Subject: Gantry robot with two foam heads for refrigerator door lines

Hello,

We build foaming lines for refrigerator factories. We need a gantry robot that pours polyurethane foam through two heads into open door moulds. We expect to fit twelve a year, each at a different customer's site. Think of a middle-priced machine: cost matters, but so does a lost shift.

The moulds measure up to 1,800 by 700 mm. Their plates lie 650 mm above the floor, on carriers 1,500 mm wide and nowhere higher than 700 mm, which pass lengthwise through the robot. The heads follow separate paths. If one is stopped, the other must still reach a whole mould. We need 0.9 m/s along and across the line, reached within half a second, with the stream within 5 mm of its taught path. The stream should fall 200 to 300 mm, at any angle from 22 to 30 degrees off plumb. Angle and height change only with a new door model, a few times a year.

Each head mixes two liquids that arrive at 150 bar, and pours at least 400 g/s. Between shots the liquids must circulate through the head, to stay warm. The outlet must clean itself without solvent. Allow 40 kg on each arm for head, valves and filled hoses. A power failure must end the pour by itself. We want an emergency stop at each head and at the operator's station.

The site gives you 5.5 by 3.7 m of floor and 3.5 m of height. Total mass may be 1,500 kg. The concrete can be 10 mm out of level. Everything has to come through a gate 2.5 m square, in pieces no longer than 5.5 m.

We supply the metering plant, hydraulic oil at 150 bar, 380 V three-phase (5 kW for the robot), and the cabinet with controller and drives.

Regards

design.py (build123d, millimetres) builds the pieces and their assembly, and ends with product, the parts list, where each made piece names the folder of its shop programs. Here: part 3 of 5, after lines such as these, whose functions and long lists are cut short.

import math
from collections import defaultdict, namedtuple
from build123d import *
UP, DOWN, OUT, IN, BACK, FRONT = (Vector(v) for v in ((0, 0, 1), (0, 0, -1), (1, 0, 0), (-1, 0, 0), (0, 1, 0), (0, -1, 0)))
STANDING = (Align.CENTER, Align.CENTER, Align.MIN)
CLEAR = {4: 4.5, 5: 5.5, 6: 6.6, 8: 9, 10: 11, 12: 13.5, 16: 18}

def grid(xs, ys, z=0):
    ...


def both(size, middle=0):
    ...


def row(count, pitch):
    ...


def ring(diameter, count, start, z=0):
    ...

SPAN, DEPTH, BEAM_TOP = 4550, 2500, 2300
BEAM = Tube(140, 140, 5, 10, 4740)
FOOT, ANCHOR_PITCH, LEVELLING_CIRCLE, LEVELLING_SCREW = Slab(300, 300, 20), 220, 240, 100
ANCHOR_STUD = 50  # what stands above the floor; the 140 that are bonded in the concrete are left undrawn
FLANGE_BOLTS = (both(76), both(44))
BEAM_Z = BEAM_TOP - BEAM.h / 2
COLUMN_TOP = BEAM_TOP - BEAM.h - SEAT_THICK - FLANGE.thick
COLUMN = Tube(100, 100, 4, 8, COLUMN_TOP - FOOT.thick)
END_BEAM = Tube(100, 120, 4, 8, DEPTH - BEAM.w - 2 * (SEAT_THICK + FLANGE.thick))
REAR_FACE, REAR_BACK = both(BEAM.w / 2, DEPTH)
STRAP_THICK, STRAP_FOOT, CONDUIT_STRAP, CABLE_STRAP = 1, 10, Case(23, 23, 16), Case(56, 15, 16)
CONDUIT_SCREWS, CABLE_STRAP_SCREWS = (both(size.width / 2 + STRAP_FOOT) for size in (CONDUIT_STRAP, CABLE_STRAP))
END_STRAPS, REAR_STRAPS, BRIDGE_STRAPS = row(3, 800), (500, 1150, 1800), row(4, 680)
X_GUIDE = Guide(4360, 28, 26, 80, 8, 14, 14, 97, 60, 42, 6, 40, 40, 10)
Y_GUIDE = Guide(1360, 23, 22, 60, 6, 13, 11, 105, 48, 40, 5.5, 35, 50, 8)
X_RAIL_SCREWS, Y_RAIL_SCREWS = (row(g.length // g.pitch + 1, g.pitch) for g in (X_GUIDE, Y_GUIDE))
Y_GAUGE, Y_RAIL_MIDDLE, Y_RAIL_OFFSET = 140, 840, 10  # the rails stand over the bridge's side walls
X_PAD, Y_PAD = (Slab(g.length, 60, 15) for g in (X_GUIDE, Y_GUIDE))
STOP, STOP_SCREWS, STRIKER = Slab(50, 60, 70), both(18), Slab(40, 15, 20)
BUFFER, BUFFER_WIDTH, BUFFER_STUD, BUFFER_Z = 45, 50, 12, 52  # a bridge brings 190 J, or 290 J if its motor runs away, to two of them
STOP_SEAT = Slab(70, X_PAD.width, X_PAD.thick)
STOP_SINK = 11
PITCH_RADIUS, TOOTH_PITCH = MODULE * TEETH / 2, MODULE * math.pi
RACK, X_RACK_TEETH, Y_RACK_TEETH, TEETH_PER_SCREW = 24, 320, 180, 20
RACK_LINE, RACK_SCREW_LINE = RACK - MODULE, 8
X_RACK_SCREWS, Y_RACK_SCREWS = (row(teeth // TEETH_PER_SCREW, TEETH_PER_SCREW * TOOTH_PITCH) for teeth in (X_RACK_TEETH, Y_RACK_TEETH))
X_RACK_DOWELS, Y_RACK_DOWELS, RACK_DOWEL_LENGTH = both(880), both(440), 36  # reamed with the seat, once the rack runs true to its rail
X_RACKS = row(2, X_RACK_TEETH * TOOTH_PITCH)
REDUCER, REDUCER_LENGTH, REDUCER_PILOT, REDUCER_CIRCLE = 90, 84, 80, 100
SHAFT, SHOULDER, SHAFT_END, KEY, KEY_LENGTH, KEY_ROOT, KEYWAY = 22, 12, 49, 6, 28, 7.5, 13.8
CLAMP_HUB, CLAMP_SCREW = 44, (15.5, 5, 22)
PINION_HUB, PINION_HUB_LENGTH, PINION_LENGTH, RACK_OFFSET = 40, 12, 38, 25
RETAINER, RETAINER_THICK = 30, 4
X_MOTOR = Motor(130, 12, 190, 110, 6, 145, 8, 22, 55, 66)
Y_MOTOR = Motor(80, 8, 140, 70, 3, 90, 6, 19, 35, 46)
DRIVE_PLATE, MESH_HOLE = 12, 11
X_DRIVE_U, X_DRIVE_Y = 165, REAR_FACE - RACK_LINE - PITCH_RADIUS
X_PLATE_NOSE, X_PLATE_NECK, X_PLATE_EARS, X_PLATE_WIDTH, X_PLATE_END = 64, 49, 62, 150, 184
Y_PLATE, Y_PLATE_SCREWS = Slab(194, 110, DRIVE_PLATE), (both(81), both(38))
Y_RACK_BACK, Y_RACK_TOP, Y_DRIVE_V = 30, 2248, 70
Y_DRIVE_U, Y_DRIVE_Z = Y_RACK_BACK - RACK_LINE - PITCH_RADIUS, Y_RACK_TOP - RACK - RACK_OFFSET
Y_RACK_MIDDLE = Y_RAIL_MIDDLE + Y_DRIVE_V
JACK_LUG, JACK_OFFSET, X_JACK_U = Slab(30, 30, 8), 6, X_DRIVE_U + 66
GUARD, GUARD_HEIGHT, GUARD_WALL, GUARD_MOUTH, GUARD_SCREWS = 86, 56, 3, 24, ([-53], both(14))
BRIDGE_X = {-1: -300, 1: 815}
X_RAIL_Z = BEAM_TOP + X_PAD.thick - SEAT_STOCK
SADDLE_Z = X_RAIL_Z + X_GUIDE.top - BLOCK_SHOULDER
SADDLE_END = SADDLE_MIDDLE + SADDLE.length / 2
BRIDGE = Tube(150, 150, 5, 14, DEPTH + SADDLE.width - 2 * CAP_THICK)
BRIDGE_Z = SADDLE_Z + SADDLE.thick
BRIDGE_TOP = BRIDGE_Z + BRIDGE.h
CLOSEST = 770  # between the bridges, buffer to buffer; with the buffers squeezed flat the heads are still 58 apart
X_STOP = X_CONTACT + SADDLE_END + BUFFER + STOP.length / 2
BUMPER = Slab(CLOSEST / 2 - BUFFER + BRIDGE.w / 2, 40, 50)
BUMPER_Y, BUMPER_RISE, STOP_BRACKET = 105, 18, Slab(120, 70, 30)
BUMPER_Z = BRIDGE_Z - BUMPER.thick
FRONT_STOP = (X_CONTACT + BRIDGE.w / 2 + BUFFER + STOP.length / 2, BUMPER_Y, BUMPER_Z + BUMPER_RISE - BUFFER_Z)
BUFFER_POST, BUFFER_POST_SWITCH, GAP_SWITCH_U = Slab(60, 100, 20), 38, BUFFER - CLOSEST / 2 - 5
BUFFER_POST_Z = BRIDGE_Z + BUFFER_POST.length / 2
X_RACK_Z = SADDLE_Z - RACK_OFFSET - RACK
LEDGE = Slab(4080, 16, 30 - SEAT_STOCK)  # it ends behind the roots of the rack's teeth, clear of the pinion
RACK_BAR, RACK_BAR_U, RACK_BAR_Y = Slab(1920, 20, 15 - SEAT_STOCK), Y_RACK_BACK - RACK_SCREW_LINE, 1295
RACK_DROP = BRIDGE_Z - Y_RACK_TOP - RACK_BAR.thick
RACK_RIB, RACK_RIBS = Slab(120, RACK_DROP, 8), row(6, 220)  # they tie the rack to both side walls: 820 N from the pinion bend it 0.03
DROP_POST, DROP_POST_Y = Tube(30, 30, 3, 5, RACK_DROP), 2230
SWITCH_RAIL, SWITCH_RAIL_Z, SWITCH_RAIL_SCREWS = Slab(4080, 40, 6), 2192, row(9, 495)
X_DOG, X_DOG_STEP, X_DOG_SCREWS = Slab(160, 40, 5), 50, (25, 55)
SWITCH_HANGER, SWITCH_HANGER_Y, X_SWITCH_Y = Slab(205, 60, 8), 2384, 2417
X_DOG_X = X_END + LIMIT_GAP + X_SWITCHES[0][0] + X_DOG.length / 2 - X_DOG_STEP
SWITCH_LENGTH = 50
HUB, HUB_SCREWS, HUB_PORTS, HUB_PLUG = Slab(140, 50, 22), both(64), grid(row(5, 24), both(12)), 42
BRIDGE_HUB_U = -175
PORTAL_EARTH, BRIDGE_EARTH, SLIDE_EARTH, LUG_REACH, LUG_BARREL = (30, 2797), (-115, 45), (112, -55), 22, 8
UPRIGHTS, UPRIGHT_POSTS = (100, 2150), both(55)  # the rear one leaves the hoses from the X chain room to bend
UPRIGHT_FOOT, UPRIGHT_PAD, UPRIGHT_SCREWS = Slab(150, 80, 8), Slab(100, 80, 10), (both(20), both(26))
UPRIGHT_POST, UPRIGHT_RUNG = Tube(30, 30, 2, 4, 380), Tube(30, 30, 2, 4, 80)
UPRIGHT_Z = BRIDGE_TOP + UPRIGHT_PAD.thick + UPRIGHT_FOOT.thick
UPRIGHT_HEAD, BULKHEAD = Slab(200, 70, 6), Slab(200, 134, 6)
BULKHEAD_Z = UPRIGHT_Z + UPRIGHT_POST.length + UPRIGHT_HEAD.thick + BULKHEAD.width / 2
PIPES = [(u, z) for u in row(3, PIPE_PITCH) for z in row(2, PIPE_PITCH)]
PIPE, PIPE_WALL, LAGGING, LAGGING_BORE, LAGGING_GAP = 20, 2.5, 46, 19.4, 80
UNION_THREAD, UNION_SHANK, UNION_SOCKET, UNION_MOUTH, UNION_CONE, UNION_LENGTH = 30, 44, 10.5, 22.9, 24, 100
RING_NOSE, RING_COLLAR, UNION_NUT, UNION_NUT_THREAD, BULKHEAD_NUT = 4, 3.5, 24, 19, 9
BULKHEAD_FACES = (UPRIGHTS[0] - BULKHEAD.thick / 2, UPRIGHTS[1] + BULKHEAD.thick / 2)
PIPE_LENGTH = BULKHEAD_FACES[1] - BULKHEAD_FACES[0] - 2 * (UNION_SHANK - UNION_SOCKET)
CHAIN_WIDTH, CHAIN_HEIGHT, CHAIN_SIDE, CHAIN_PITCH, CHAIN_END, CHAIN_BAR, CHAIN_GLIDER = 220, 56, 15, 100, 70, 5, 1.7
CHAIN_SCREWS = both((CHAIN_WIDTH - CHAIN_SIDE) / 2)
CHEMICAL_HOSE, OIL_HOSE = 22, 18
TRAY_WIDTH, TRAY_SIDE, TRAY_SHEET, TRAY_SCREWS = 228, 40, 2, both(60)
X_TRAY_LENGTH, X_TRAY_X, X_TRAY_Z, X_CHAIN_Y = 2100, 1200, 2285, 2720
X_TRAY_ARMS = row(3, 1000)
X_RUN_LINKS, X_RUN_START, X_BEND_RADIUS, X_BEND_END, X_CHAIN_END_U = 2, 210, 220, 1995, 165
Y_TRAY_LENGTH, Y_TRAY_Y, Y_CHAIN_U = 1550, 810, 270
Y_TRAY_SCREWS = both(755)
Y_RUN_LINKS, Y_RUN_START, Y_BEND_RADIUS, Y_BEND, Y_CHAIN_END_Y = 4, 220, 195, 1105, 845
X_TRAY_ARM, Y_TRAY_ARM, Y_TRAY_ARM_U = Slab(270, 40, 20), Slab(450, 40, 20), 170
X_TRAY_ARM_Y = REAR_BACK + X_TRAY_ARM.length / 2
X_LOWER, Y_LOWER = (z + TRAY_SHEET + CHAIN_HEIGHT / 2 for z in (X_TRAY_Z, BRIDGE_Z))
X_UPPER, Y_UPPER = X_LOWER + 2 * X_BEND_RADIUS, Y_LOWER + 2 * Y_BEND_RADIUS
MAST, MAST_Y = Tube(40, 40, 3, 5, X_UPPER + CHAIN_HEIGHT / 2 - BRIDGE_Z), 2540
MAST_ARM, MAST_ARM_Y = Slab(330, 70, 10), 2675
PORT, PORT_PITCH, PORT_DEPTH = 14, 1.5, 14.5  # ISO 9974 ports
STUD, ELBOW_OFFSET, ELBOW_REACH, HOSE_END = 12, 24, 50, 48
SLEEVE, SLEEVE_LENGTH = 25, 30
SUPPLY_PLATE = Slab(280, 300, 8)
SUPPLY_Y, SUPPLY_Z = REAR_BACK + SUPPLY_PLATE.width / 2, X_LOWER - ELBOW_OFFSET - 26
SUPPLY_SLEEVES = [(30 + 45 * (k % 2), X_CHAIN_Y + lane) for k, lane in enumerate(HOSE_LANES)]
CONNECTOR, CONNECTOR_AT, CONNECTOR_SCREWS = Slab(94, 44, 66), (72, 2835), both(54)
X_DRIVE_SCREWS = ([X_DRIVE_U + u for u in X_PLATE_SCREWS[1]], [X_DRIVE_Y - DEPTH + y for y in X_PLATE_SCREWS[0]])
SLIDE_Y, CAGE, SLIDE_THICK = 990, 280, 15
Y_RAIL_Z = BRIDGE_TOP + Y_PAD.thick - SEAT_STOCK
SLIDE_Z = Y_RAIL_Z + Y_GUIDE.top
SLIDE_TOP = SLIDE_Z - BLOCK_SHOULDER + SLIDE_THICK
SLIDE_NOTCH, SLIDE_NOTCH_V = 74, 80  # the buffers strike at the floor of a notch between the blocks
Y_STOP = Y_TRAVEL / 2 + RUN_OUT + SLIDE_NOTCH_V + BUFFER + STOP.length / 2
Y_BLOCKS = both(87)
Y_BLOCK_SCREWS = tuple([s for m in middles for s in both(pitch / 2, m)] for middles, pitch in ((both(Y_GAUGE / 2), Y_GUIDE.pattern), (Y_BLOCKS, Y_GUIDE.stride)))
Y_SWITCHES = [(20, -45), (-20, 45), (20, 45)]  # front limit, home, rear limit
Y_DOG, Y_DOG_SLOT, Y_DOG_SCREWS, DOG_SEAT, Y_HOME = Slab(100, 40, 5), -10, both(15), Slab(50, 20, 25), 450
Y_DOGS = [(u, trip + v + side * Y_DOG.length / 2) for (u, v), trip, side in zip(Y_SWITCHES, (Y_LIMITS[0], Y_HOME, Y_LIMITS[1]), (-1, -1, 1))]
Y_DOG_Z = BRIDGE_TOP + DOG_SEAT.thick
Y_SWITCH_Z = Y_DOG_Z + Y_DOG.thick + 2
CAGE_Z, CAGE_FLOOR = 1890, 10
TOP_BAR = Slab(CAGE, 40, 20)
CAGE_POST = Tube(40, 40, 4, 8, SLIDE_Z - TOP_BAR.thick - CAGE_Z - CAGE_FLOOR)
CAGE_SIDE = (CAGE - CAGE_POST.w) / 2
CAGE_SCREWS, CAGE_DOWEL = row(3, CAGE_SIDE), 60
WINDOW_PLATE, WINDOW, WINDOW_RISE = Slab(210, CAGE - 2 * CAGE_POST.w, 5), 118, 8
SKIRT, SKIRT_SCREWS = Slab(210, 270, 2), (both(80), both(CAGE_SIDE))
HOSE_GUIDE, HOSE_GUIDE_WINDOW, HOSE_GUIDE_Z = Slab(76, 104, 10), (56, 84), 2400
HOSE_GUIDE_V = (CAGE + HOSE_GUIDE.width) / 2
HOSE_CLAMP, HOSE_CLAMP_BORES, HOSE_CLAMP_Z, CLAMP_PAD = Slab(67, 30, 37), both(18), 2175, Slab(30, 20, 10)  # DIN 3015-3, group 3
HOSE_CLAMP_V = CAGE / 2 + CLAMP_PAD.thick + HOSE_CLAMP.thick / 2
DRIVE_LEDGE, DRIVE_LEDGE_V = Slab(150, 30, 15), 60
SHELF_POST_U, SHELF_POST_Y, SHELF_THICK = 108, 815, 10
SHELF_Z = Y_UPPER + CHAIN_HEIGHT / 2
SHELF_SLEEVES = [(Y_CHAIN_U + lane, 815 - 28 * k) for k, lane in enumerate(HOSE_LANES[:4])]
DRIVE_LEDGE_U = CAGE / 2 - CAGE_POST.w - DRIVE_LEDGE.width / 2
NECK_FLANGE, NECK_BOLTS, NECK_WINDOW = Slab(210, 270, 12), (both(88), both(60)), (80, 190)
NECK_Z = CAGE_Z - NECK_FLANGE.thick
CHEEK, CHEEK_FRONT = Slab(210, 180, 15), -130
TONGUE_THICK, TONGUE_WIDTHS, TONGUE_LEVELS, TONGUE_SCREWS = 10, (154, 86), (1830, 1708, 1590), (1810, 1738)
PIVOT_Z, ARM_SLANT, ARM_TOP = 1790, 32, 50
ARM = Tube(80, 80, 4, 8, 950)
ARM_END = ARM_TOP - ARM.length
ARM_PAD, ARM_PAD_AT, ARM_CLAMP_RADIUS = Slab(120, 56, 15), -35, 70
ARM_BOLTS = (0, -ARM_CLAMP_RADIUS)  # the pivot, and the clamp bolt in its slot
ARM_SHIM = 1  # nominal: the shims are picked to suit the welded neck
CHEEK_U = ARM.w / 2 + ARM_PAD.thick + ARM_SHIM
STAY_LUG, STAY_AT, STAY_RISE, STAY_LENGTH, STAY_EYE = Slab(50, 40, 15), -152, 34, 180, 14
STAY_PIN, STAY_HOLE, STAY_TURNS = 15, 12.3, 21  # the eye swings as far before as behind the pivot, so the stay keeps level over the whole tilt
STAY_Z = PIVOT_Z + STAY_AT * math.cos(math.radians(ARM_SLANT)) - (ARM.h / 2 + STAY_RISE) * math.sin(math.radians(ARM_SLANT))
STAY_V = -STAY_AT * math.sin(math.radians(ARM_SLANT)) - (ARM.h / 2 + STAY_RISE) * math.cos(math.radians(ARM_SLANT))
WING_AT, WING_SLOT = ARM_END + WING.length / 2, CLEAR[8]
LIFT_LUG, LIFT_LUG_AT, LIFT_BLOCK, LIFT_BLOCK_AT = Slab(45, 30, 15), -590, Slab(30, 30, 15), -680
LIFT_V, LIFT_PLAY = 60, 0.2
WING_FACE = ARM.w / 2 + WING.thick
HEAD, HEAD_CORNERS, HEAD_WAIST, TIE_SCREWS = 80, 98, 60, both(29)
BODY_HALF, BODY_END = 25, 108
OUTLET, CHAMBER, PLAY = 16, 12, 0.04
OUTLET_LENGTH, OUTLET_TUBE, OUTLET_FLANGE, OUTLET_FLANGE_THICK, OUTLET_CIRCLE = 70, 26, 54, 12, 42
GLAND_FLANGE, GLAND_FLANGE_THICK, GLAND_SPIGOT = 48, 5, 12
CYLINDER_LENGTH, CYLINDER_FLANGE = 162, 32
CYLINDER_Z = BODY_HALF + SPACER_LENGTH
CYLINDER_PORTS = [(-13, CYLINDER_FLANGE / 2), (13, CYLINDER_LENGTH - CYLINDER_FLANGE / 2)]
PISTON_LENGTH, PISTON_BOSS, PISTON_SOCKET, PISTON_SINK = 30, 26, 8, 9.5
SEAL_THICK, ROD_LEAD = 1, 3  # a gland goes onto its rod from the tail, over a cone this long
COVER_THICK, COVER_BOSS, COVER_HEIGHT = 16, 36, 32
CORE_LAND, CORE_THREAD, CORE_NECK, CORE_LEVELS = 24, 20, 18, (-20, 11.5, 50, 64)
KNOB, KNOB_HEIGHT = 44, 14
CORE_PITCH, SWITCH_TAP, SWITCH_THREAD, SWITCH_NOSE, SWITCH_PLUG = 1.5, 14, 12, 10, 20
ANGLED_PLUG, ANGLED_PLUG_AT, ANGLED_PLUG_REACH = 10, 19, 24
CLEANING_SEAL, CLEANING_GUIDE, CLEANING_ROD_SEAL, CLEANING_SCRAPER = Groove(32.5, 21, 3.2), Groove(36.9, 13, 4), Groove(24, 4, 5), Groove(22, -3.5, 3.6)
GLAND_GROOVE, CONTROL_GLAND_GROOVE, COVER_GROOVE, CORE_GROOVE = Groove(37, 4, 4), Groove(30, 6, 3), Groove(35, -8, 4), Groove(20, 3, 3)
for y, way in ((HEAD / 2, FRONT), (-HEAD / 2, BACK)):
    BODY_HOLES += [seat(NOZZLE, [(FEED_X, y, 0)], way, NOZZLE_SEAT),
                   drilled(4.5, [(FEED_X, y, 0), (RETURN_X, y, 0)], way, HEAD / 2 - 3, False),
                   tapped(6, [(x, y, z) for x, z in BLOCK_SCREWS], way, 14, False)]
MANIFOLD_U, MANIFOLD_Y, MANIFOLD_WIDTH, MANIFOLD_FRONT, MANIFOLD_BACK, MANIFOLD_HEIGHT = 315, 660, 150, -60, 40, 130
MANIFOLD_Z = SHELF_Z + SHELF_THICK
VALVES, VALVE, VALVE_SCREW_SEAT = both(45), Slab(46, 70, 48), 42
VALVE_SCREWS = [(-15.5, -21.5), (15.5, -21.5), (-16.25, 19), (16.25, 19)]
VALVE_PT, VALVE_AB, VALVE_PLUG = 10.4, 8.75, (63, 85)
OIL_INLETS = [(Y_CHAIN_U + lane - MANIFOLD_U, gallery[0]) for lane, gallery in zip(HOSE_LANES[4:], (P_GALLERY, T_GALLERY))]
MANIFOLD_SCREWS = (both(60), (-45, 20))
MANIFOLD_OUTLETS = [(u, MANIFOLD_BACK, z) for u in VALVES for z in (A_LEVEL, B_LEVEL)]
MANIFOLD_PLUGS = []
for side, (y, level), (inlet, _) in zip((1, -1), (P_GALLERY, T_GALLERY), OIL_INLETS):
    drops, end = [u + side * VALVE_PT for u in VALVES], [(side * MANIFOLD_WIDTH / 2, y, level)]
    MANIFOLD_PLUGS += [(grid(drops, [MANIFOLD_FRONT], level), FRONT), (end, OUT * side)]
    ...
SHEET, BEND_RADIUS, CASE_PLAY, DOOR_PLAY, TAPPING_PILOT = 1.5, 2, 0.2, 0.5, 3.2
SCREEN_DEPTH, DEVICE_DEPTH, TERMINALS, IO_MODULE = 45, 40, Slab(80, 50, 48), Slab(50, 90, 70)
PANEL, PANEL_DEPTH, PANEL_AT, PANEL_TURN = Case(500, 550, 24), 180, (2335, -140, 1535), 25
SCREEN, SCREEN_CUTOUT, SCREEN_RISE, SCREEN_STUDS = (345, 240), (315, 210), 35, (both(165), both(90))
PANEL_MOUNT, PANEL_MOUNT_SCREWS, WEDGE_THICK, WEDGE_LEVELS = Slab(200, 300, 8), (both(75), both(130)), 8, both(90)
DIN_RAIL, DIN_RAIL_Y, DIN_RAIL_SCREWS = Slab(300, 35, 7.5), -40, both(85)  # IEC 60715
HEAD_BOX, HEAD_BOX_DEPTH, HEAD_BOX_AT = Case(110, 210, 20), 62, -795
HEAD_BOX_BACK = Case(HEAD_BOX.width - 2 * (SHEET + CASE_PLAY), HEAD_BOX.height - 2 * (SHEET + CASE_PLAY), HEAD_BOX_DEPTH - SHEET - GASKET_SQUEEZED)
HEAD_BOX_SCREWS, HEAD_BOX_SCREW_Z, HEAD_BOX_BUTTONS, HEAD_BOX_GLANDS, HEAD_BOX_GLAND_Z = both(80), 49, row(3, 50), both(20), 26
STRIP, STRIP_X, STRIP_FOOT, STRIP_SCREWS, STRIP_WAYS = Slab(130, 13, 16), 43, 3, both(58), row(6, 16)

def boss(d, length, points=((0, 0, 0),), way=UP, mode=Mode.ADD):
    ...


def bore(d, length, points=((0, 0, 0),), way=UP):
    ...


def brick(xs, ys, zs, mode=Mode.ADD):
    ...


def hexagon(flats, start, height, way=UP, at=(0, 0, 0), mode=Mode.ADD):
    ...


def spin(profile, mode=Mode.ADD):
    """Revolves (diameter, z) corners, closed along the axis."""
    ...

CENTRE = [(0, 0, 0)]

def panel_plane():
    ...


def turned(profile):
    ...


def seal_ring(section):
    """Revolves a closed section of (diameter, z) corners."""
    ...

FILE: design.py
def make_hose_clamp():
    with BuildPart() as part:
        Box(*HOSE_CLAMP, align=STANDING)
        fillet(part.edges().filter_by(Axis.Z), 4)
        bore(CHEMICAL_HOSE, HOSE_CLAMP.width, grid(HOSE_CLAMP_BORES, [-HOSE_CLAMP.width / 2], HOSE_CLAMP.thick / 2), BACK)
        for x in HOSE_CLAMP_BORES:
            brick((x, 2 * x), both(HOSE_CLAMP.width), both(0.4, HOSE_CLAMP.thick / 2), Mode.SUBTRACT)
        bore(CLEAR[8], HOSE_CLAMP.thick)
    return part.part


def union_cone(depth):
    """The diameter of the cone that far inside its mouth."""
    return UNION_MOUTH - 2 * depth * math.tan(math.radians(UNION_CONE / 2))


def make_pipe_union():
    with BuildPart() as part:
        spin([(UNION_THREAD, -UNION_SHANK), (UNION_THREAD, 0), (26, 0), (26, 58), (30, 58), (30, UNION_LENGTH)])
        for flats, start, height in ((41, 0, 12), (36, 15, UNION_NUT), (30, 44, 10)):
            hexagon(flats, start, height)
        spin([(union_cone(depth), depth - UNION_SHANK) for depth in (0, UNION_SOCKET)], Mode.SUBTRACT)
        bore(PIPE, UNION_SOCKET, [(0, 0, -UNION_SHANK)])
        bore(13, UNION_SHANK + UNION_LENGTH, [(0, 0, -UNION_SHANK)])
    return part.part


def make_cutting_ring():
    """z = 0 lies at the mouth of the union."""
    return seal_ring([(PIPE, -RING_NOSE), (union_cone(RING_NOSE), -RING_NOSE), (UNION_MOUTH, 0), (25, 0.5), (25, RING_COLLAR), (PIPE, RING_COLLAR)])


def make_union_nut():
    with BuildPart() as part:
        hexagon(36, 0, UNION_NUT)
        bore(UNION_THREAD, UNION_NUT_THREAD)
        bore(PIPE + 0.3, UNION_NUT)
    return part.part


def make_port_plug():
    with BuildPart() as part:
        spin([(PORT, -STUD), (PORT, 0), (19, 0), (19, 4)])
        hexagon(6, -2, 6, mode=Mode.SUBTRACT)
    return part.part


def solenoid_valve(*coils):
    """With a coil on each of those ends; an end without one holds the return spring."""
    with BuildPart() as part:
        brick(both(VALVE.length / 2), both(VALVE.width / 2), (0, VALVE.thick))
        boss(30, 10, [(0, VALVE.width / 2, VALVE.thick / 2)], BACK)
        for way in coils:
            end = [way * (VALVE.width / 2) + UP * (VALVE.thick / 2)]
            boss(45, 56, end, way)
            boss(28, 74, end, way)
            brick(both(14), both(14, VALVE_PLUG[0] * way.Y), (VALVE.thick - 8, VALVE_PLUG[1]))
        bore(CLEAR[5], VALVE.thick, [(x, y, 0) for x, y in VALVE_SCREWS])
        bore(9.5, VALVE.thick, [(x, y, VALVE_SCREW_SEAT) for x, y in VALVE_SCREWS])
        bore(6, VALVE.thick / 2, grid(both(VALVE_PT), [0]) + grid([0], both(VALVE_AB)))
    return part.part


# ---------------------------------------------------------------- bought: electrics
def make_axis_switch():
    """Its sensing face is on z = 0."""
    return turned([(12, 0), (12, SWITCH_LENGTH - 6), (9, SWITCH_LENGTH - 6), (9, SWITCH_LENGTH)])


def piston_switch(reach, angled=False):
    with BuildPart() as part:
        spin([(SWITCH_NOSE - PLAY, -reach), (SWITCH_NOSE - PLAY, -SWITCH_THREAD), (12, -SWITCH_THREAD), (12, SWITCH_PLUG)])
        hexagon(17, 0, 6)
        if angled:
            boss(ANGLED_PLUG, ANGLED_PLUG_REACH + 7, [(ANGLED_PLUG_REACH, 0, ANGLED_PLUG_AT)], IN)
    return part.part


def strap(size):
    """A two-hole saddle over cables that run along x."""
    half = size.width / 2
    with BuildPart() as part:
        with BuildSketch(Plane.YZ):
            RectangleRounded(size.width + 2 * STRAP_THICK, 2 * (size.height + STRAP_THICK), 7)
            Rectangle(size.width + 3.4 * STRAP_FOOT, 2 * STRAP_THICK)
            RectangleRounded(size.width, 2 * size.height, 7 - STRAP_THICK, mode=Mode.SUBTRACT)
        extrude(amount=size.depth / 2, both=True)
        split(bisect_by=Plane.XY)
        bore(CLEAR[4], STRAP_THICK, grid([0], both(half + STRAP_FOOT)))
    return part.part


def make_earth_lug():
    with BuildPart() as part:
        boss(12, 1)
        brick((0, 14), both(3), (0, 1))
        boss(LUG_BARREL, 12, [(LUG_REACH, 0, LUG_BARREL / 2 + 0.5)], IN)
        bore(6.4, 1)
    return part.part


def make_sensor_hub():
    with BuildPart() as part:
        brick(both(HUB.length / 2), both(HUB.width / 2), (0, HUB.thick))
        boss(14, HUB_PLUG, HUB_PORTS)
        bore(CLEAR[4], HUB.thick, grid(HUB_SCREWS, [0]))
    return part.part


def make_base_connector():
    with BuildPart() as part:
        brick(both(CONNECTOR.length / 2), both(CONNECTOR.width / 2), (0, CONNECTOR.thick))
        fillet(part.edges().filter_by(Axis.Z), 6)
        brick(both(CONNECTOR_SCREWS[1] + 7), both(12), (0, 4))
        bore(CLEAR[5], 4, grid(CONNECTOR_SCREWS, [0]))
    return part.part


def make_touch_screen():
    with BuildPart() as part:
        with BuildSketch():
            RectangleRounded(*SCREEN, 5)
        extrude(amount=7)
        brick(both(SCREEN[0] / 2 - 20), both(SCREEN[1] / 2 - 20), (5, 7), Mode.SUBTRACT)
        brick(both(SCREEN_CUTOUT[0] / 2 - 1), both(SCREEN_CUTOUT[1] / 2 - 1), (-SCREEN_DEPTH, 0))
        boss(4, 10, grid(*SCREEN_STUDS), DOWN)
    return part.part


def panel_device(*front):
    """A lamp, button or socket for a 22 mm hole; front is its profile above the bezel."""
    return turned([(20, -DEVICE_DEPTH), (20, -14), (22, -14), (22, 0), (30, 0), (30, 4), *front])


def cable_gland(d, flats, height, cable):
    with BuildPart() as part:
        spin([(d, -8), (d, 0), (flats - 1, 0), (flats - 1, 0.75 * height), (d, height)])
        hexagon(flats, 0, 3.5)
        bore(cable, height + 8, [(0, 0, -8)])
    return part.part


def make_terminal_strip():
    with BuildPart() as part:
        brick(both(STRIP.width / 2), both(STRIP.length / 2), (0, STRIP_FOOT))
        brick(both(STRIP.width / 2), both(STRIP_WAYS[-1] + 8), (0, STRIP.thick))
        bore(6, 6, grid([0], STRIP_WAYS, STRIP.thick), DOWN)
        bore(CLEAR[4], STRIP_FOOT, grid([0], STRIP_SCREWS))
    return part.part


def make_din_rail():
    w, h = DIN_RAIL.width / 2, DIN_RAIL.thick
    half = [(13.5, 0), (13.5, h - 1), (w, h - 1), (w, h), (12.5, h), (12.5, 1)]
    with BuildPart() as part:
        with BuildSketch(Plane.YZ):
            Polygon(*half, *((-y, z) for y, z in reversed(half)), align=None)
        extrude(amount=DIN_RAIL.length / 2, both=True)
        bore(CLEAR[5], 1, grid(DIN_RAIL_SCREWS, [0]))
    return part.part


def rail_module(size):
    """A housing with two rows of terminals, whose foot snaps onto the top-hat rail."""
    with BuildPart() as part:
        brick(both(size.length / 2), both(size.width / 2), (4, size.thick))
        brick(both(size.length), both(DIN_RAIL.width / 2), (DIN_RAIL.thick - 1, DIN_RAIL.thick), Mode.SUBTRACT)
        brick(both(size.length), both(DIN_RAIL.width / 2 - 0.6), (0, DIN_RAIL.thick), Mode.SUBTRACT)
        bore(4, 4, grid(row(size.length // 10, 10), both(size.width / 2 - 8), size.thick), DOWN)
    return part.part


# ---------------------------------------------------------------- layout
places, bodies, joins = defaultdict(list), defaultdict(list), []


class Bench:
    """Places the copies of one body, and keeps the order in which they are fitted. With hand -1 the layout is mirrored in x."""

    def __init__(self, body, origin=Location(), hand=1, steps=None):
        self.body, self.origin, self.hand = body, origin, hand
        self.steps = [] if steps is None else steps

    def point(self, p):
        x, y, z = Vector(p)
        return (self.origin * Pos(self.hand * x, y, z)).position

    def way(self, v):
        return (self.point(v) - self.point((0, 0, 0))).normalized()

    def place(self, p, up=UP, along=None, over=None):
        """over: the thickness of a plate that is turned over in the mirrored layout."""
        along = along or (UP if abs(up.X) > 0.9 else OUT)
        if over is not None and self.hand < 0:
            p, up = Vector(p) + up * over, -up
        return Plane(self.point(p), x_dir=self.way(along), z_dir=self.way(up)).location

    def aside(self, body=None):
        """A bench for a sub-assembly."""
        return Bench(body or self.body, self.origin, self.hand)

    def on(self, body=None, origin=None, hand=None):
        """The same sequence of steps, for another body or origin."""
        return Bench(body or self.body, origin or self.origin, hand or self.hand, self.steps)

    def lay(self, piece, points, up=UP, along=None, over=None):
        names = []
        for p in points:
            places[piece].append(self.place(p, up, along, over))
            names.append(f"{piece}-{len(places[piece])}")
        bodies[self.body] += names
        return names

    def step(self, names, way, travel=150):
        self.steps.append({"put": names, "from": self.way(way), "travel": travel})

    def put(self, piece, points, up=UP, along=None, over=None, way=None, travel=None, weld=()):
        names = self.lay(piece, points, up, along, over)
        length = piece.rpartition("x")[2]
        self.step(names, way or up, travel or (int(length) + 15 if length.isdigit() else 100))
        joins.extend([name, other, "weld"] for name in names for other in weld)
        return names

    def seal(self, piece, groove, origin, up=UP):
        """A ring that is sprung into a groove of the piece at origin."""
        middle = Vector(origin) + up * (groove.start + groove.width / 2)
        self.steps.append({"put": self.lay(piece, [middle], up), "in_place": "opened"})

    def fit(self, group, way=UP, travel=300, path=None):
        name = f"{group.steps[0].get('group') or group.steps[0]['put'][0]} set"
        self.steps.append({"group": name, "steps": group.steps})
        if path:
            self.steps.append({"put": ["@" + name], "path": [self.way(move) * move.length for move in path]})
        else:
            self.step(["@" + name], way, travel)

    def bolt(self, piece, size, points, up=UP, wide=False):
        """Screws on plain or wide washers."""
        self.put(f"{'Wide washer' if wide else 'Washer'} M{size}", points, up)
        return self.put(piece, [Vector(p) + up * (WIDE_WASHER if wide else WASHERS[size])[2] for p in points], up)

    def via(self, p, way):
        return [self.body, self.point(p), self.way(way)]


WASHERS = {6: (6.4, 12, 1.6), 8: (8.4, 16, 1.6), 10: (10.5, 20, 2), 12: (13, 24, 2.5), 16: (17, 30, 3)}
WIDE_WASHER = (8.4, 21, 4)


def shifted(points, x=0, y=0, z=0):
    return [Vector(p) + Vector(x, y, z) for p in points]


def fit_columns(site):
    for x, y, _ in grid(both(SPAN / 2), (0, DEPTH)):
        b = site.aside()
        foot = b.put("Foot", [(x, y, 0)])
        column = b.put("Column", [(x, y, FOOT.thick)], weld=foot)
        b.put("Flange", [(x, y, COLUMN_TOP)], weld=column)
        if x > 0 and y == 0:
            wedges = b.put("Panel wedge", [(x, -COLUMN.h / 2, PANEL_AT[2] + z - WEDGE_THICK / 2) for z in WEDGE_LEVELS], way=FRONT, weld=column)
            b.on(origin=panel_plane().location).put("Panel mount", [(0, 0, -PANEL_MOUNT.thick)], weld=wedges)
        site.fit(b)
        for spot in shifted(ring(LEVELLING_CIRCLE, 4, 0), x, y):  # they lift a low foot until the rails are level; the gap is then grouted
            b = site.aside()
            b.put("Bolt M16x100", [spot + UP * LEVELLING_SCREW])
            b.put("Nut M16", [spot + UP * FOOT.thick], way=DOWN)
            site.fit(b, UP, 40)
        anchors = grid(both(ANCHOR_PITCH / 2, x), both(ANCHOR_PITCH / 2, y))
        site.put("Anchor", shifted(anchors, z=ANCHOR_STUD))
        site.bolt("Nut M16", 16, shifted(anchors, z=FOOT.thick), UP)


def fit_beams(site):
    for y, inward, piece in ((0, BACK, "Front beam"), (DEPTH, FRONT, "Rear beam")):
        b = site.aside()
        beam = b.put(piece, [(-BEAM.length / 2, y, BEAM_Z)], OUT, FRONT)
        pad = b.put("X rail pad", [(0, y, BEAM_TOP)], UP, IN, weld=beam)
        b.put("X datum strip", [(0, y + X_GUIDE.width / 2, BEAM_TOP + X_PAD.thick)], UP, IN, weld=pad)
        b.put("Flange seat", [(0, y, BEAM_TOP - BEAM.h)], DOWN, weld=beam)  # an unused seat
        for side in (b.on(hand=-1), b):
            side.put("Beam cap", [(BEAM.length / 2, y, BEAM_Z)], OUT, weld=beam)
            side.put("Flange seat", [(SPAN / 2, y, BEAM_TOP - BEAM.h)], DOWN, weld=beam)
            side.put("Flange seat", [Vector(SPAN / 2, y, BEAM_Z) + inward * (BEAM.w / 2)], inward, weld=beam)
        if y:
            b.put("Stop seat", grid(both(X_STOP), [y], BEAM_TOP), weld=beam)
            b.put("Rack ledge", [(0, REAR_FACE - LEDGE.width / 2, X_RACK_Z - LEDGE.thick)], way=FRONT, weld=beam)
            arms = [x for s in X_TRAY_ARMS for x in both(X_TRAY_X + s)]
            b.put("X tray arm", grid(arms, [X_TRAY_ARM_Y], X_TRAY_Z - X_TRAY_ARM.thick), UP, BACK, way=BACK, weld=beam)
            supply = b.put("Supply plate", [(0, SUPPLY_Y, SUPPLY_Z)], way=BACK, weld=beam)
            b.put("Hose sleeve", [(hand * x, lane, X_LOWER - ELBOW_OFFSET - SLEEVE_LENGTH) for hand in (-1, 1) for x, lane in SUPPLY_SLEEVES], weld=supply)
        else:
            b.put("Stop bracket", grid(both(FRONT_STOP[0]), [BUMPER_Y], FRONT_STOP[2] - STOP_BRACKET.thick), way=BACK, weld=beam)
        site.fit(b)
        for x in both(SPAN / 2):
            site.bolt("Bolt M16x35", 16, shifted(grid(*FLANGE_BOLTS), x, y, COLUMN_TOP), DOWN)
    for x in both(SPAN / 2):
        b = site.aside()
        ends = list(zip(both(END_BEAM.length / 2, DEPTH / 2), (FRONT, BACK)))
        beam = b.put("End beam", [(x, ends[0][0], BEAM_Z)], BACK)
        for y, way in ends:
            b.put("Flange", [(x, y, BEAM_Z)], way, weld=beam)
        site.fit(b)
        for y, way in ends:
            site.bolt("Bolt M16x35", 16, [(x + dx, y, BEAM_Z + dz) for dx, dz, _ in grid(*FLANGE_BOLTS)], -way)


def fit_straps(bench, piece, screws, points, up, along):
    bench.put(piece, points, up, along)
    bench.put("Button screw M4x6", [Vector(p) + up.cross(along) * s + up * STRAP_THICK for p in points for s in screws], up)


def fit_earth(bench, at, way):
    """A ring lug on a spot that is masked from the paint."""
    bench.put("Earth lug", [at], UP, way)
    bench.put("Screw M6x8", shifted([at], z=1))


def fit_dowels(bench, points, up, holder):
    """Through a rack, flush with it, and pressed into the copy of holder that was fitted last."""
    dowels = bench.put("Dowel 6x36", [Vector(p) - up * RACK_DOWEL_LENGTH for p in points], up)
    joins.extend([dowel, f"{holder}-{len(places[holder])}", "press"] for dowel in dowels)


def fit_x_track(site):
    """Rails, racks, switch rail, chain trays and the supply's connections."""
    for y, screws in ((0, X_RAIL_SCREWS[1:-1]), (DEPTH, X_RAIL_SCREWS)):
        site.put("X rail", [(0, y, X_RAIL_Z)])
        site.put("Screw M8x25", grid(screws, [y], X_RAIL_Z + X_GUIDE.seat))
    racks = {}
    for x in X_RACKS:
        racks[x], = site.put("X rack", [(x, REAR_FACE, X_RACK_Z)], UP, FRONT)
        site.put("Button screw M6x35", grid([x + s for s in X_RACK_SCREWS], [REAR_FACE - RACK_SCREW_LINE], X_RACK_Z + RACK))
        fit_dowels(site, grid([x + s for s in X_RACK_DOWELS], [REAR_FACE - RACK_SCREW_LINE], X_RACK_Z + RACK), UP, "Rack ledge")
    face = REAR_FACE - SWITCH_RAIL.thick
    site.put("Switch rail", [(0, REAR_FACE, SWITCH_RAIL_Z)], FRONT)
    site.put("Button screw M5x12", grid(SWITCH_RAIL_SCREWS, [face], SWITCH_RAIL_Z), FRONT)
    for side in (site.on(hand=-1), site):
        side.put("X dog", [(X_DOG_X, face, SWITCH_RAIL_Z)], FRONT, over=X_DOG.thick)
        side.put("Button screw M5x10", grid([X_DOG_X + s for s in X_DOG_SCREWS], [face - X_DOG.thick], SWITCH_RAIL_Z), FRONT)
        side.put("X tray", [(X_TRAY_X, X_CHAIN_Y, X_TRAY_Z)])
        side.put("Button screw M6x10", shifted(grid(X_TRAY_ARMS, TRAY_SCREWS), X_TRAY_X, X_CHAIN_Y, X_TRAY_Z + TRAY_SHEET))
        side.put("X chain run", [(X_RUN_START, X_CHAIN_Y, X_LOWER)])
        side.put("Button screw M6x16", shifted(grid([CHAIN_END / 2], TRAY_SCREWS), X_RUN_START, X_CHAIN_Y, X_TRAY_Z), DOWN)
        side.put("Hose elbow", [(x, y, X_LOWER - ELBOW_OFFSET) for x, y in SUPPLY_SLEEVES])
        side.put("Base connector", [(*CONNECTOR_AT, SUPPLY_Z + SUPPLY_PLATE.thick)])
        side.put("Button screw M5x12", shifted(grid(CONNECTOR_SCREWS, [0], 4), *CONNECTOR_AT, SUPPLY_Z + SUPPLY_PLATE.thick))
        fit_earth(side, (*PORTAL_EARTH, SUPPLY_Z + SUPPLY_PLATE.thick), OUT)
    fit_straps(site, "Conduit strap", CONDUIT_SCREWS, [(SPAN / 2, DEPTH / 2 + y, BEAM_Z - END_BEAM.h / 2) for y in END_STRAPS], DOWN, BACK)
    fit_straps(site, "Conduit strap", CONDUIT_SCREWS, grid(REAR_STRAPS, [DEPTH], BEAM_TOP - BEAM.h), DOWN, OUT)
    return racks


def fit_stop(bench, at, facing):
    """An end stop with its buffer."""
    across = UP.cross(facing)
    bench.put("End stop", [at], UP, facing)
    bench.put("Screw M10x70", [Vector(at) + across * s + UP * (STOP.thick - STOP_SINK) for s in STOP_SCREWS])
    return bench.put("Buffer", [Vector(at) + facing * (STOP.length / 2) + UP * BUFFER_Z], facing)[0]


def fit_switch(bench, face, way, wall, piece="Axis switch"):
    """An M12 switch screwed through a wall whose far side is that far behind its sensing face, and locked there."""
    bench.put(piece, [face], way)
    bench.put("Thin nut M12x1", [Vector(face) + way * wall], way, travel=SWITCH_LENGTH)


def fit_jack(bench, tip, way, lug):
    """The screw that pushes a drive plate into mesh; lug: from its tip to the far side of its lug."""
    b = bench.aside()
    b.put("Bolt M6x30", [Vector(tip) + way * 30], way)
    b.put("Nut M6", [Vector(tip) + way * lug], way, way=-way)
    bench.fit(b, way, 40)


def build_drive(bench, axis, motor, at, shaft, toward, plugs, gap):
    """Plate, reducer, motor and pinion. toward: the way to the rack; gap: the middle of one of its tooth gaps."""
    size, at = axis[0].upper(), Vector(at)
    b = bench.aside()
    slow, fast = b.on(f"{axis} pinion"), b.on(f"{axis} rotor")
    across = shaft.cross(toward)
    turn = (Vector(gap) - at).dot(across) / PITCH_RADIUS
    tooth = toward * math.cos(turn) + across * math.sin(turn)
    face = at - shaft * (REDUCER_LENGTH + motor.adapter)
    b.put(f"{size} drive plate", [at], shaft, toward)
    slit = FRONT.cross(shaft) * b.hand  # the hole for the clamp screw's key faces the front on both sides
    reducer = b.lay(f"{size} reducer", [at], shaft, slit) + fast.lay(f"{size} sun gear", [at], shaft, slit) + slow.lay(f"{size} planet carrier", [at], shaft, tooth)
    b.step(reducer, -shaft)
    b.put("Screw M6x25", [at + shaft * DRIVE_PLATE + Vector(p) for p in ring(REDUCER_CIRCLE, 4, 45)], shaft)
    servo = b.lay(f"{size} motor", [face], shaft, plugs) + fast.lay(f"{size} rotor", [face], shaft)
    b.step(servo, -shaft)
    fast.on(origin=b.place(face, shaft, slit), hand=1).put("Screw M5x16", [CLAMP_SCREW], BACK, travel=60)
    joins.append([reducer[1], servo[1], "clamp"])
    b.put("Screw M8x25" if motor.screw == 8 else "Screw M6x20", [face - shaft * motor.flange + Vector(p) for p in ring(motor.circle, 4, 45)], -shaft)
    slow.put("Key", [at], shaft, tooth, way=tooth)
    pinion, = slow.put("Pinion", [at + shaft * SHOULDER], shaft, tooth)
    slow.put("Pinion retainer", [at + shaft * (SHOULDER + PINION_LENGTH)], shaft)
    slow.put("Screw M8x20", [at + shaft * (SHOULDER + PINION_LENGTH + RETAINER_THICK)], shaft)
    guard = b.on(origin=b.place(at + shaft * DRIVE_PLATE, shaft, toward), hand=1)
    guard.put("Pinion guard", CENTRE)
    guard.put("Screw M5x65", grid(*GUARD_SCREWS, GUARD_HEIGHT))
    return b, {"at": b.point(at), "axis": b.way(shaft), "toward": b.way(toward), "pinion": pinion, "gears": reducer[1:], "motor": servo}


def weld_bridge(b):
    middle = BRIDGE_Z + BRIDGE.h / 2
    front, back = both(BRIDGE.length / 2, DEPTH / 2)
    beam = b.put("Bridge beam", [(0, front, middle)], BACK, DOWN, BRIDGE.length)
    b.put("Bridge cap", [(0, front, middle)], FRONT, weld=beam)
    b.put("Bridge cap", [(0, back, middle)], BACK, weld=beam)
    b.put("Front saddle", [(0, 0, SADDLE_Z)], way=DOWN, weld=beam)
    rear = b.put("Rear saddle", [(0, DEPTH, SADDLE_Z)], way=DOWN, weld=beam)
    b.put("Buffer post", [(BUFFER - CLOSEST / 2, DEPTH, BRIDGE_Z + BUFFER_POST.length / 2)], OUT, way=UP, weld=rear)
    b.put("Striker", [(SADDLE_END - STRIKER.width / 2, DEPTH, BRIDGE_Z)], UP, BACK, weld=rear)
    b.put("Jack lug", [(X_JACK_U, REAR_FACE, SADDLE_Z - DRIVE_PLATE / 2 + JACK_OFFSET)], FRONT, DOWN, weld=rear)
    mast = b.put("Chain mast", [(X_CHAIN_END_U, MAST_Y, BRIDGE_Z)], UP, BACK, weld=rear)
    b.put("Mast arm", [(X_CHAIN_END_U, MAST_ARM_Y, BRIDGE_Z + MAST.length)], UP, BACK, weld=mast)
    b.put("Bumper bar", [((BRIDGE.w - BUMPER.length) / 2, BUMPER_Y, BUMPER_Z)], way=DOWN, weld=beam)
    b.put("Dog seat", [(0, y, BRIDGE_TOP) for _, y in Y_DOGS], UP, BACK, weld=beam)
    b.put("Stop seat", grid([0], both(Y_STOP, Y_RAIL_MIDDLE), BRIDGE_TOP), UP, BACK, weld=beam)
    for side in (-1, 1):
        pad = b.put("Y rail pad", [(side * (Y_GAUGE / 2 - Y_RAIL_OFFSET), Y_RAIL_MIDDLE, BRIDGE_TOP)], UP, FRONT * (side * b.hand), weld=beam)
    b.put("Y datum strip", [((Y_GAUGE - Y_GUIDE.width) / 2, Y_RAIL_MIDDLE, BRIDGE_TOP + Y_PAD.thick)], UP, FRONT * b.hand, weld=pad)
    b.put("Upright pad", grid([0], UPRIGHTS, BRIDGE_TOP), weld=beam)
    ribs = b.put("Rack rib", [(0, Y_RACK_MIDDLE + s + RACK_RIB.thick / 2, BRIDGE_Z) for s in RACK_RIBS], FRONT, OUT, RACK_RIB.thick, DOWN, weld=beam)
    post = b.put("Drop post", [(RACK_BAR_U, DROP_POST_Y, BRIDGE_Z)], DOWN, BACK, weld=beam)
    b.put("Rack bar", [(RACK_BAR_U, RACK_BAR_Y, BRIDGE_Z - RACK_DROP)], DOWN, BACK, weld=ribs + post)
    b.put("Y tray arm", [(Y_TRAY_ARM_U, Y_TRAY_Y + Y_TRAY_SCREWS[1], BRIDGE_Z - Y_TRAY_ARM.thick)], way=OUT, travel=200, weld=beam)
    b.put("Switch hanger", [(0, SWITCH_HANGER_Y, BRIDGE_Z - SWITCH_HANGER.length / 2)], BACK, UP, SWITCH_HANGER.thick, DOWN, weld=beam)
    return rear[0]


def build_bridge(b, n, unit):
    """The welded bridge with its rails, blocks, rack, X drive and gap switch."""
    unit["saddle"] = weld_bridge(b)
    for u in both(Y_GAUGE / 2):
        b.put("Y rail", [(u, Y_RAIL_MIDDLE, Y_RAIL_Z)], UP, BACK)
        b.put("Screw M6x25", grid([u], [Y_RAIL_MIDDLE + s for s in Y_RAIL_SCREWS], Y_RAIL_Z + Y_GUIDE.seat))
    for v, nipple in zip(Y_BLOCKS, (FRONT, BACK)):  # the grease nipples face out of the hanger
        b.on(f"slide {n}").put("Y block", grid(both(Y_GAUGE / 2), [SLIDE_Y + v], Y_RAIL_Z), UP, nipple, way=BACK, travel=700)
    for u, y in Y_DOGS:
        side = math.copysign(1, u)
        b.put("Y dog", [(-side * Y_DOG_SLOT, y, Y_DOG_Z)], UP, FRONT * (side * b.hand))
        b.put("Button screw M5x12", shifted(grid([0], Y_DOG_SCREWS, Y_DOG_Z + Y_DOG.thick), y=y))
    unit["y buffers"] = [fit_stop(b, (0, y, BRIDGE_TOP + STOP_SEAT.thick), facing) for y, facing in zip(both(Y_STOP, Y_RAIL_MIDDLE), (BACK, FRONT))]
    unit["y rack"], = b.put("Y rack", [(Y_RACK_BACK, Y_RACK_MIDDLE, Y_RACK_TOP)], DOWN, IN)
    b.put("Button screw M6x35", grid([Y_RACK_BACK - RACK_SCREW_LINE], [Y_RACK_MIDDLE + s for s in Y_RACK_SCREWS], Y_RACK_TOP - RACK), DOWN)
    fit_dowels(b, grid([RACK_BAR_U], [Y_RACK_MIDDLE + s for s in Y_RACK_DOWELS], Y_RACK_TOP - RACK), DOWN, "Rack bar")
    drive, unit["x"] = build_drive(b, f"x{n}", X_MOTOR, (X_DRIVE_U, X_DRIVE_Y, SADDLE_Z), DOWN, BACK, OUT, (-b.hand * BRIDGE_X[b.hand], 0, 0))
    b.fit(drive, path=[DOWN * 20, FRONT * 400])
    b.bolt("Screw M10x30", 10, shifted(grid(*X_DRIVE_SCREWS, BRIDGE_Z), y=DEPTH), UP)
    ear = X_DRIVE_Y + X_PLATE_EARS
    fit_jack(b, (X_JACK_U, ear, SADDLE_Z - DRIVE_PLATE / 2), FRONT, ear - REAR_FACE + JACK_LUG.thick)
    b.put("Buffer", [(BUFFER - CLOSEST / 2, DEPTH, BUFFER_POST_Z), (BUFFER - CLOSEST / 2, BUMPER_Y, BUMPER_Z + BUMPER_RISE)], IN)
    fit_switch(b, (GAP_SWITCH_U, DEPTH - BUFFER_POST_SWITCH * b.hand, BUFFER_POST_Z), OUT, BUFFER - CLOSEST / 2 + BUFFER_POST.thick - GAP_SWITCH_U, "Gap switch")
    fit_hub(b, (BRIDGE_HUB_U, DEPTH, BRIDGE_Z), BACK)
    fit_earth(b, (BRIDGE_EARTH[0], DEPTH + BRIDGE_EARTH[1], BRIDGE_Z), BACK)
    fit_straps(b, "Cable strap", CABLE_STRAP_SCREWS, [(BRIDGE.w / 2, DEPTH / 2 + y, BRIDGE_Z + BRIDGE.h / 2) for y in BRIDGE_STRAPS], OUT, BACK)
    b.put("Y tray", [(Y_CHAIN_U, Y_TRAY_Y, BRIDGE_Z)], UP, BACK)
    b.put("Button screw M6x10", shifted(grid(TRAY_SCREWS, Y_TRAY_SCREWS), Y_CHAIN_U, Y_TRAY_Y, BRIDGE_Z + TRAY_SHEET))
    b.put("Y chain run", [(Y_CHAIN_U, Y_RUN_START, Y_LOWER)], UP, BACK)
    b.put("Button screw M6x16", shifted(grid(TRAY_SCREWS, [CHAIN_END / 2]), Y_CHAIN_U, Y_RUN_START, BRIDGE_Z), DOWN)
    b.put("Chain end", [(X_CHAIN_END_U - CHAIN_END / 2, X_CHAIN_Y, X_UPPER)], way=DOWN)
    b.put("Screw M6x25", shifted(grid([0], CHAIN_SCREWS), X_CHAIN_END_U, X_CHAIN_Y, BRIDGE_Z + MAST.length + MAST_ARM.thick))


def fit_hub(b, at, along):
    b.put("Sensor hub", [at], UP, along)
    b.put("Screw M4x30", [Vector(at) + along * s + UP * HUB.thick for s in HUB_SCREWS])


def fit_pipes(bridge):
    for y in UPRIGHTS:
        b, top = bridge.aside(), UPRIGHT_Z + UPRIGHT_POST.length
        foot = b.put("Upright foot", [(0, y, UPRIGHT_Z - UPRIGHT_FOOT.thick)])
        posts = b.put("Upright post", grid(UPRIGHT_POSTS, [y], UPRIGHT_Z), weld=foot)
        b.put("Upright rung", [(-UPRIGHT_RUNG.length / 2, y, top - UPRIGHT_RUNG.w / 2)], OUT, way=UP, weld=posts)
        head = b.put("Upright head", [(0, y, top)], weld=posts)
        b.put("Bulkhead", [(0, y - BULKHEAD.thick / 2, BULKHEAD_Z)], BACK, way=UP, weld=head)
        bridge.fit(b)
        bridge.put("Screw M8x16", shifted(grid(*UPRIGHT_SCREWS, UPRIGHT_Z), y=y))
    for u, z in sorted(PIPES, key=lambda p: (p[1], abs(p[0]))):
        front, back = (Vector(u, y, BULKHEAD_Z + z) for y in BULKHEAD_FACES)
        bridge.put("Pipe union", [front], FRONT)
        bridge.put("Bulkhead nut", [front + BACK * BULKHEAD.thick], BACK)
        b = bridge.aside()
        pipe, = b.put("Pipe", [front + BACK * (UNION_SHANK - UNION_SOCKET)], BACK)
        joins.append([*b.put("Pipe lagging", [front + BACK * LAGGING_GAP], BACK, travel=PIPE_LENGTH), pipe, "press"])
        for mouth, way in ((front + BACK * UNION_SHANK, BACK), (back + FRONT * UNION_SHANK, FRONT)):
            b.put("Union nut", [mouth + way * (RING_COLLAR - UNION_NUT_THREAD)], way, way=-way)
            joins.append([*b.put("Cutting ring", [mouth], way, way=-way), pipe, "crimp"])  # the nut drives it into the cone, where it bites the pipe
        bridge.fit(b, path=[BACK * UNION_NUT_THREAD, UP * 200])
        bridge.put("Bulkhead nut", [back + FRONT * BULKHEAD.thick], FRONT, way=UP)
        bridge.put("Pipe union", [back], BACK)

def fit_slide(slide, unit):
    """The slide plate with its shelf, switches, chain end and valves."""
    b = slide.aside()
    unit["slide"], = base = b.put("Slide plate" if b.hand > 0 else "Left slide plate", [(0, SLIDE_Y, SLIDE_TOP - SLIDE_THICK)], UP, OUT * b.hand)
    b.put("Striker", grid([0], both(SLIDE_NOTCH_V - STRIKER.width / 2, SLIDE_Y), SLIDE_TOP), weld=base)
    post = b.put("Shelf post", [(SHELF_POST_U, SHELF_POST_Y, SLIDE_TOP)], UP, BACK, weld=base)
    shelf = b.put("Valve shelf", [(0, 0, SHELF_Z)], over=SHELF_THICK, weld=post)
    sleeves = [(u, y, Y_UPPER + ELBOW_OFFSET) for u, y in SHELF_SLEEVES]
    b.put("Hose sleeve", sleeves, weld=shelf)
    b.put("Hose elbow", sleeves, DOWN, BACK)
    b.put("Hose elbow", shifted(sleeves[:2], z=SLEEVE_LENGTH), UP, IN)
    b.put("Hose elbow", shifted(sleeves[2:], z=SLEEVE_LENGTH), UP, BACK)
    b.put("Chain end", [(Y_CHAIN_U, Y_CHAIN_END_Y - CHAIN_END / 2, Y_UPPER)], UP, BACK, way=BACK)
    b.put("Screw M6x25", shifted(grid(CHAIN_SCREWS, [0]), Y_CHAIN_U, Y_CHAIN_END_Y, MANIFOLD_Z))
    m = Bench(b.body, Pos(b.point((MANIFOLD_U, MANIFOLD_Y, MANIFOLD_Z))))
    m.put("Manifold", CENTRE)
    for points, way in MANIFOLD_PLUGS:
        m.put("Port plug", points, way)
    m.put("Hose end", MANIFOLD_OUTLETS, BACK)
    for u, valve in zip(VALVES[::b.hand], ("Detented valve", "Solenoid valve")):
        m.put(valve, [(u, 0, MANIFOLD_HEIGHT)])
        m.put("Screw M5x50", [(u + du, y, MANIFOLD_HEIGHT + VALVE_SCREW_SEAT) for du, y in VALVE_SCREWS])
    b.fit(m)
    under = b.on(origin=m.origin, hand=1)
    under.put("Screw M8x25", grid(*MANIFOLD_SCREWS, -SHELF_THICK), DOWN)
    under.put("Long hose elbow", [(u, y, 0) for u, y in OIL_INLETS], DOWN, BACK)
    slide.fit(b)
    slide.bolt("Screw M6x20", 6, shifted(grid(*Y_BLOCK_SCREWS, SLIDE_TOP), y=SLIDE_Y))
    for u, v in Y_SWITCHES:
        fit_switch(slide, (u, SLIDE_Y + v, Y_SWITCH_Z), UP, SLIDE_TOP - Y_SWITCH_Z)
    fit_hub(slide, (0, SLIDE_Y, SLIDE_TOP), OUT)
    fit_earth(slide, (SLIDE_EARTH[0], SLIDE_Y + SLIDE_EARTH[1], SLIDE_TOP), OUT)


def fit_hanger(slide, n, unit):
    """The cage, with the Y drive inside it, is lifted round the bridge."""
    b, floor_top = slide.aside(), CAGE_Z + CAGE_FLOOR
    floor = b.put("Hanger floor", [(0, 0, CAGE_Z)])
    corners, bars = [], []
    for side in (b, b.on(hand=-b.hand)):
        corners.append(side.put("Corner post", grid([CAGE_SIDE], both(CAGE_SIDE), floor_top), weld=floor))
        middle = side.put("Middle post", [(CAGE_SIDE, 0, floor_top)], weld=floor)
        bars += side.put("Hanger bar", [(CAGE_SIDE, 0, SLIDE_Z - TOP_BAR.thick)], UP, BACK, weld=corners[-1] + middle)
        ledge = side.put("Drive ledge", [(DRIVE_LEDGE_U, DRIVE_LEDGE_V, Y_DRIVE_Z - DRIVE_LEDGE.thick)], UP, BACK, DRIVE_LEDGE.thick, weld=middle + corners[-1][1:])
    inside, jack_z = CAGE_POST.w - CAGE / 2, Y_DRIVE_Z + DRIVE_PLATE / 2
    b.put("Jack lug", [(inside, DRIVE_LEDGE_V, jack_z - JACK_OFFSET)], IN, weld=ledge)
    for posts, way in zip(zip(*corners), (FRONT, BACK)):
        b.put("Window plate", [way * (CAGE / 2 - CAGE_POST.r - WINDOW_PLATE.thick) + UP * (floor_top + WINDOW_PLATE.length / 2)], way, UP, weld=[*posts, *floor])
        b.put("Hose guide", [way * HOSE_GUIDE_V + Vector(-CAGE_SIDE, 0, HOSE_GUIDE_Z)], way=way, weld=posts[1:])
    b.put("Clamp pad", [(-CAGE_SIDE, -CAGE / 2, HOSE_CLAMP_Z)], FRONT, UP, weld=corners[1][:1])
    drive, unit["y"] = build_drive(b, f"y{n}", Y_MOTOR, (Y_DRIVE_U, Y_DRIVE_V, Y_DRIVE_Z), UP, OUT, FRONT, (0, Y_RACK_MIDDLE - SLIDE_Y, 0))
    b.fit(drive)
    b.bolt("Screw M8x25", 8, shifted(grid(*Y_PLATE_SCREWS, Y_DRIVE_Z + DRIVE_PLATE), y=Y_DRIVE_V), UP)
    fit_jack(b, (-Y_PLATE.length / 2, DRIVE_LEDGE_V, jack_z), IN, JACK_LUG.thick - inside - Y_PLATE.length / 2)
    for side in (b, b.on(hand=-b.hand)):
        level = floor_top + SKIRT.length / 2
        side.put("Splash cover", [(CAGE / 2, 0, level)], OUT)
        side.put("Button screw M4x6", [(CAGE / 2 + SKIRT.thick, v, level + z) for z, v, _ in grid(*SKIRT_SCREWS)], OUT)
    slide.fit(b, DOWN, 800)
    dowels = slide.put("Dowel 10x30", grid(both(CAGE_SIDE)[::-1], [CAGE_DOWEL], SLIDE_TOP - 30))
    joins.extend([dowel, bar, "press"] for dowel, bar in zip(dowels, bars))
    slide.put("Screw M12x30", grid(both(CAGE_SIDE), CAGE_SCREWS, SLIDE_TOP))
    for piece, v in zip(("Hose clamp", "Bolt M8x45"), both(HOSE_CLAMP.thick / 2, HOSE_CLAMP_V)):
        slide.put(piece, [(-CAGE_SIDE, -v, HOSE_CLAMP_Z)], FRONT)


def fit_arm(slide, arm, n, unit):
    b = slide.aside()
    flange = b.put("Neck flange", [(0, 0, NECK_Z)])
    unit["cheek"] = b.put("Cheek", grid((CHEEK_U, -CHEEK_U - CHEEK.thick), [0], PIVOT_Z), OUT, BACK, CHEEK.thick, DOWN, weld=flange)[1]
    slide.fit(b, DOWN)
    slide.bolt("Bolt M10x25", 10, grid(*NECK_BOLTS, NECK_Z), DOWN)
    b = arm.aside()
    beam = b.put("Arm", [(0, 0, ARM_END)])
    for way in (OUT, IN):
        b.put("Arm pad", [way * (ARM.w / 2) + UP * ARM_PAD_AT], way, weld=beam)
    b.put("Stay lug", [(STAY_PIN / 2, -(ARM.h + STAY_LUG.length) / 2, STAY_AT)], OUT, FRONT, way=FRONT, weld=beam)
    unit["wing"], = wing = b.put("Wing plate", [(-ARM.w / 2, 0, WING_AT)], IN, weld=beam)
    b.put("Lift lug", [(-WING_FACE - LIFT_LUG.length / 2, LIFT_V, LIFT_LUG_AT)], UP, IN, way=IN, weld=wing)
    arm.fit(b, DOWN)
    for way in (OUT, IN):
        unit["shim"], = arm.put("Arm shim", [way * (CHEEK_U - ARM_SHIM) + UP * ARM_PAD_AT], way, way=DOWN, travel=200)
        unit["tilt bolt"] = arm.bolt("Bolt M12x30", 12, [way * (CHEEK_U + CHEEK.thick) + UP * s for s in ARM_BOLTS], way)[1]
    stay = slide.on(f"stay {n}")
    stay.put("Stay", [(0, STAY_V, STAY_Z)], FRONT)
    slide.on(arm.body).put("Stay pin", [(-STAY_PIN / 2, STAY_V, STAY_Z)], IN)
    slide.on(f"stay nut {n}").put("Nut M12", [(0, CHEEK_FRONT, STAY_Z)], BACK, way=FRONT)
    slide.put("Tongue", [(0, CHEEK_FRONT, PIVOT_Z)], FRONT, UP)
    slide.put("Screw M8x25", [(u, CHEEK_FRONT - TONGUE_THICK, z) for u in both(CHEEK_U + CHEEK.thick / 2) for z in TONGUE_SCREWS], FRONT)
    stay.put("Nut M12", [(0, CHEEK_FRONT - TONGUE_THICK, STAY_Z)], FRONT)


def fit_device(b, piece, points, way, lock="Panel nut"):
    """Devices that go through a wall of a box, each with a nut behind it."""
    b.put(piece, points, way)
    b.put(lock, [Vector(p) - way * SHEET for p in points], -way)


def fit_head_box(box):
    b = box.aside()
    b.put("Head box back", CENTRE)
    fit_device(b, "Gland M12", grid(HEAD_BOX_GLANDS, [HEAD_BOX_BACK.height / 2], HEAD_BOX_GLAND_Z), BACK, "Gland nut M12")
    box.fit(b)
    box.put("Button screw M4x6", grid([0], HEAD_BOX_SCREWS, SHEET))
    box.put("Terminal strip", [(STRIP_X, 0, SHEET)])
    box.put("Tapping screw", grid([STRIP_X], STRIP_SCREWS, SHEET + STRIP_FOOT))
    b = box.aside()
    cover, = b.put("Head box cover", [(0, 0, HEAD_BOX_DEPTH)], DOWN, IN)
    joins.append([*b.put("Head box gasket", [(0, 0, HEAD_BOX_DEPTH - SHEET)], DOWN), cover, "glue"])
    fit_device(b, "Stop button", grid([0], HEAD_BOX_BUTTONS[2:], HEAD_BOX_DEPTH), UP)
    fit_device(b, "Shot button", grid([0], HEAD_BOX_BUTTONS[:2], HEAD_BOX_DEPTH), UP)
    box.fit(b)
    for way in (BACK, FRONT):
        box.put("Tapping screw", [way * (HEAD_BOX.height / 2) + UP * HEAD_BOX_SCREW_Z], way)


def fit_sealed(bench, piece, size, at, way):
    """A screw whose hole passes an oil seal by."""
    bench.put(f"Bonded seal M{size}", [at], way)
    bench.put(piece, [Vector(at) + way * SEAL_THICK], way)


def fit_cleaning_side(head, n, unit):
    """The rod goes in with its gland and piston before any screw is tightened, and the outlet tube goes on over it."""
    head.put("Spacer housing", [(0, 0, BODY_HALF)])
    b, gland = head.aside(f"cleaning piston {n}"), head.aside()
    base, low = Vector(0, 0, CYLINDER_Z), Vector(0, 0, CYLINDER_Z + GLAND_SPIGOT)
    b.put("Cleaning rod", [(0, 0, -BODY_HALF - OUTLET_LENGTH)])
    unit["rod gland"], = gland.put("Rod gland", [base])
    for piece, groove in (("O-ring 37x3", GLAND_GROOVE), ("Cleaning rod seal", CLEANING_ROD_SEAL), ("Cleaning scraper", CLEANING_SCRAPER)):
        gland.seal(piece, groove, base)
    b.fit(gland)
    piston = b.put("Cleaning piston", [low])
    fit_sealed(b, "Screw M8x30", 8, low + UP * (PISTON_LENGTH - PISTON_SINK), UP)
    b.seal("Cleaning piston seal", CLEANING_SEAL, low)
    b.seal("Cleaning guide ring", CLEANING_GUIDE, low)
    head.fit(b)
    unit["cleaning"] = head.put("Cleaning cylinder", [base]) + piston
    head.put("Screw M8x160", grid(TIE_SCREWS, TIE_SCREWS, -BODY_HALF), DOWN)
    head.put("Outlet tube", [(0, 0, -BODY_HALF)], way=DOWN)
    head.put("Screw M5x20", ring(OUTLET_CIRCLE, 3, 60, -BODY_HALF - OUTLET_FLANGE_THICK), DOWN)
    b, top = head.aside(), CYLINDER_Z + CYLINDER_LENGTH
    b.put("Cylinder cover", [(0, 0, top)])
    b.seal("O-ring 35x3", COVER_GROOVE, (0, 0, top))
    core = head.aside()
    unit["core"], = core.put("Stroke core", [(0, 0, top)])
    core.seal("O-ring 20x2.5", CORE_GROOVE, (0, 0, top))
    b.fit(core, DOWN)
    head.fit(b)
    head.put("Screw M8x30", grid(TIE_SCREWS, TIE_SCREWS, top + COVER_THICK))
    head.put("Core nut", [(0, 0, top + COVER_HEIGHT)])
    head.put("Stroke knob", [(0, 0, top + CORE_LEVELS[2])])
    head.put("Set screw M5x12", [((CORE_NECK - PLAY) / 2 + 12, 0, top + CORE_LEVELS[2] + KNOB_HEIGHT / 2)], OUT)
    head.put("Cleaning switch", [(0, 0, top + CORE_LEVELS[3])])
    head.put("Hose elbow", [(HEAD / 2, y, CYLINDER_Z + z) for y, z in CYLINDER_PORTS], OUT)
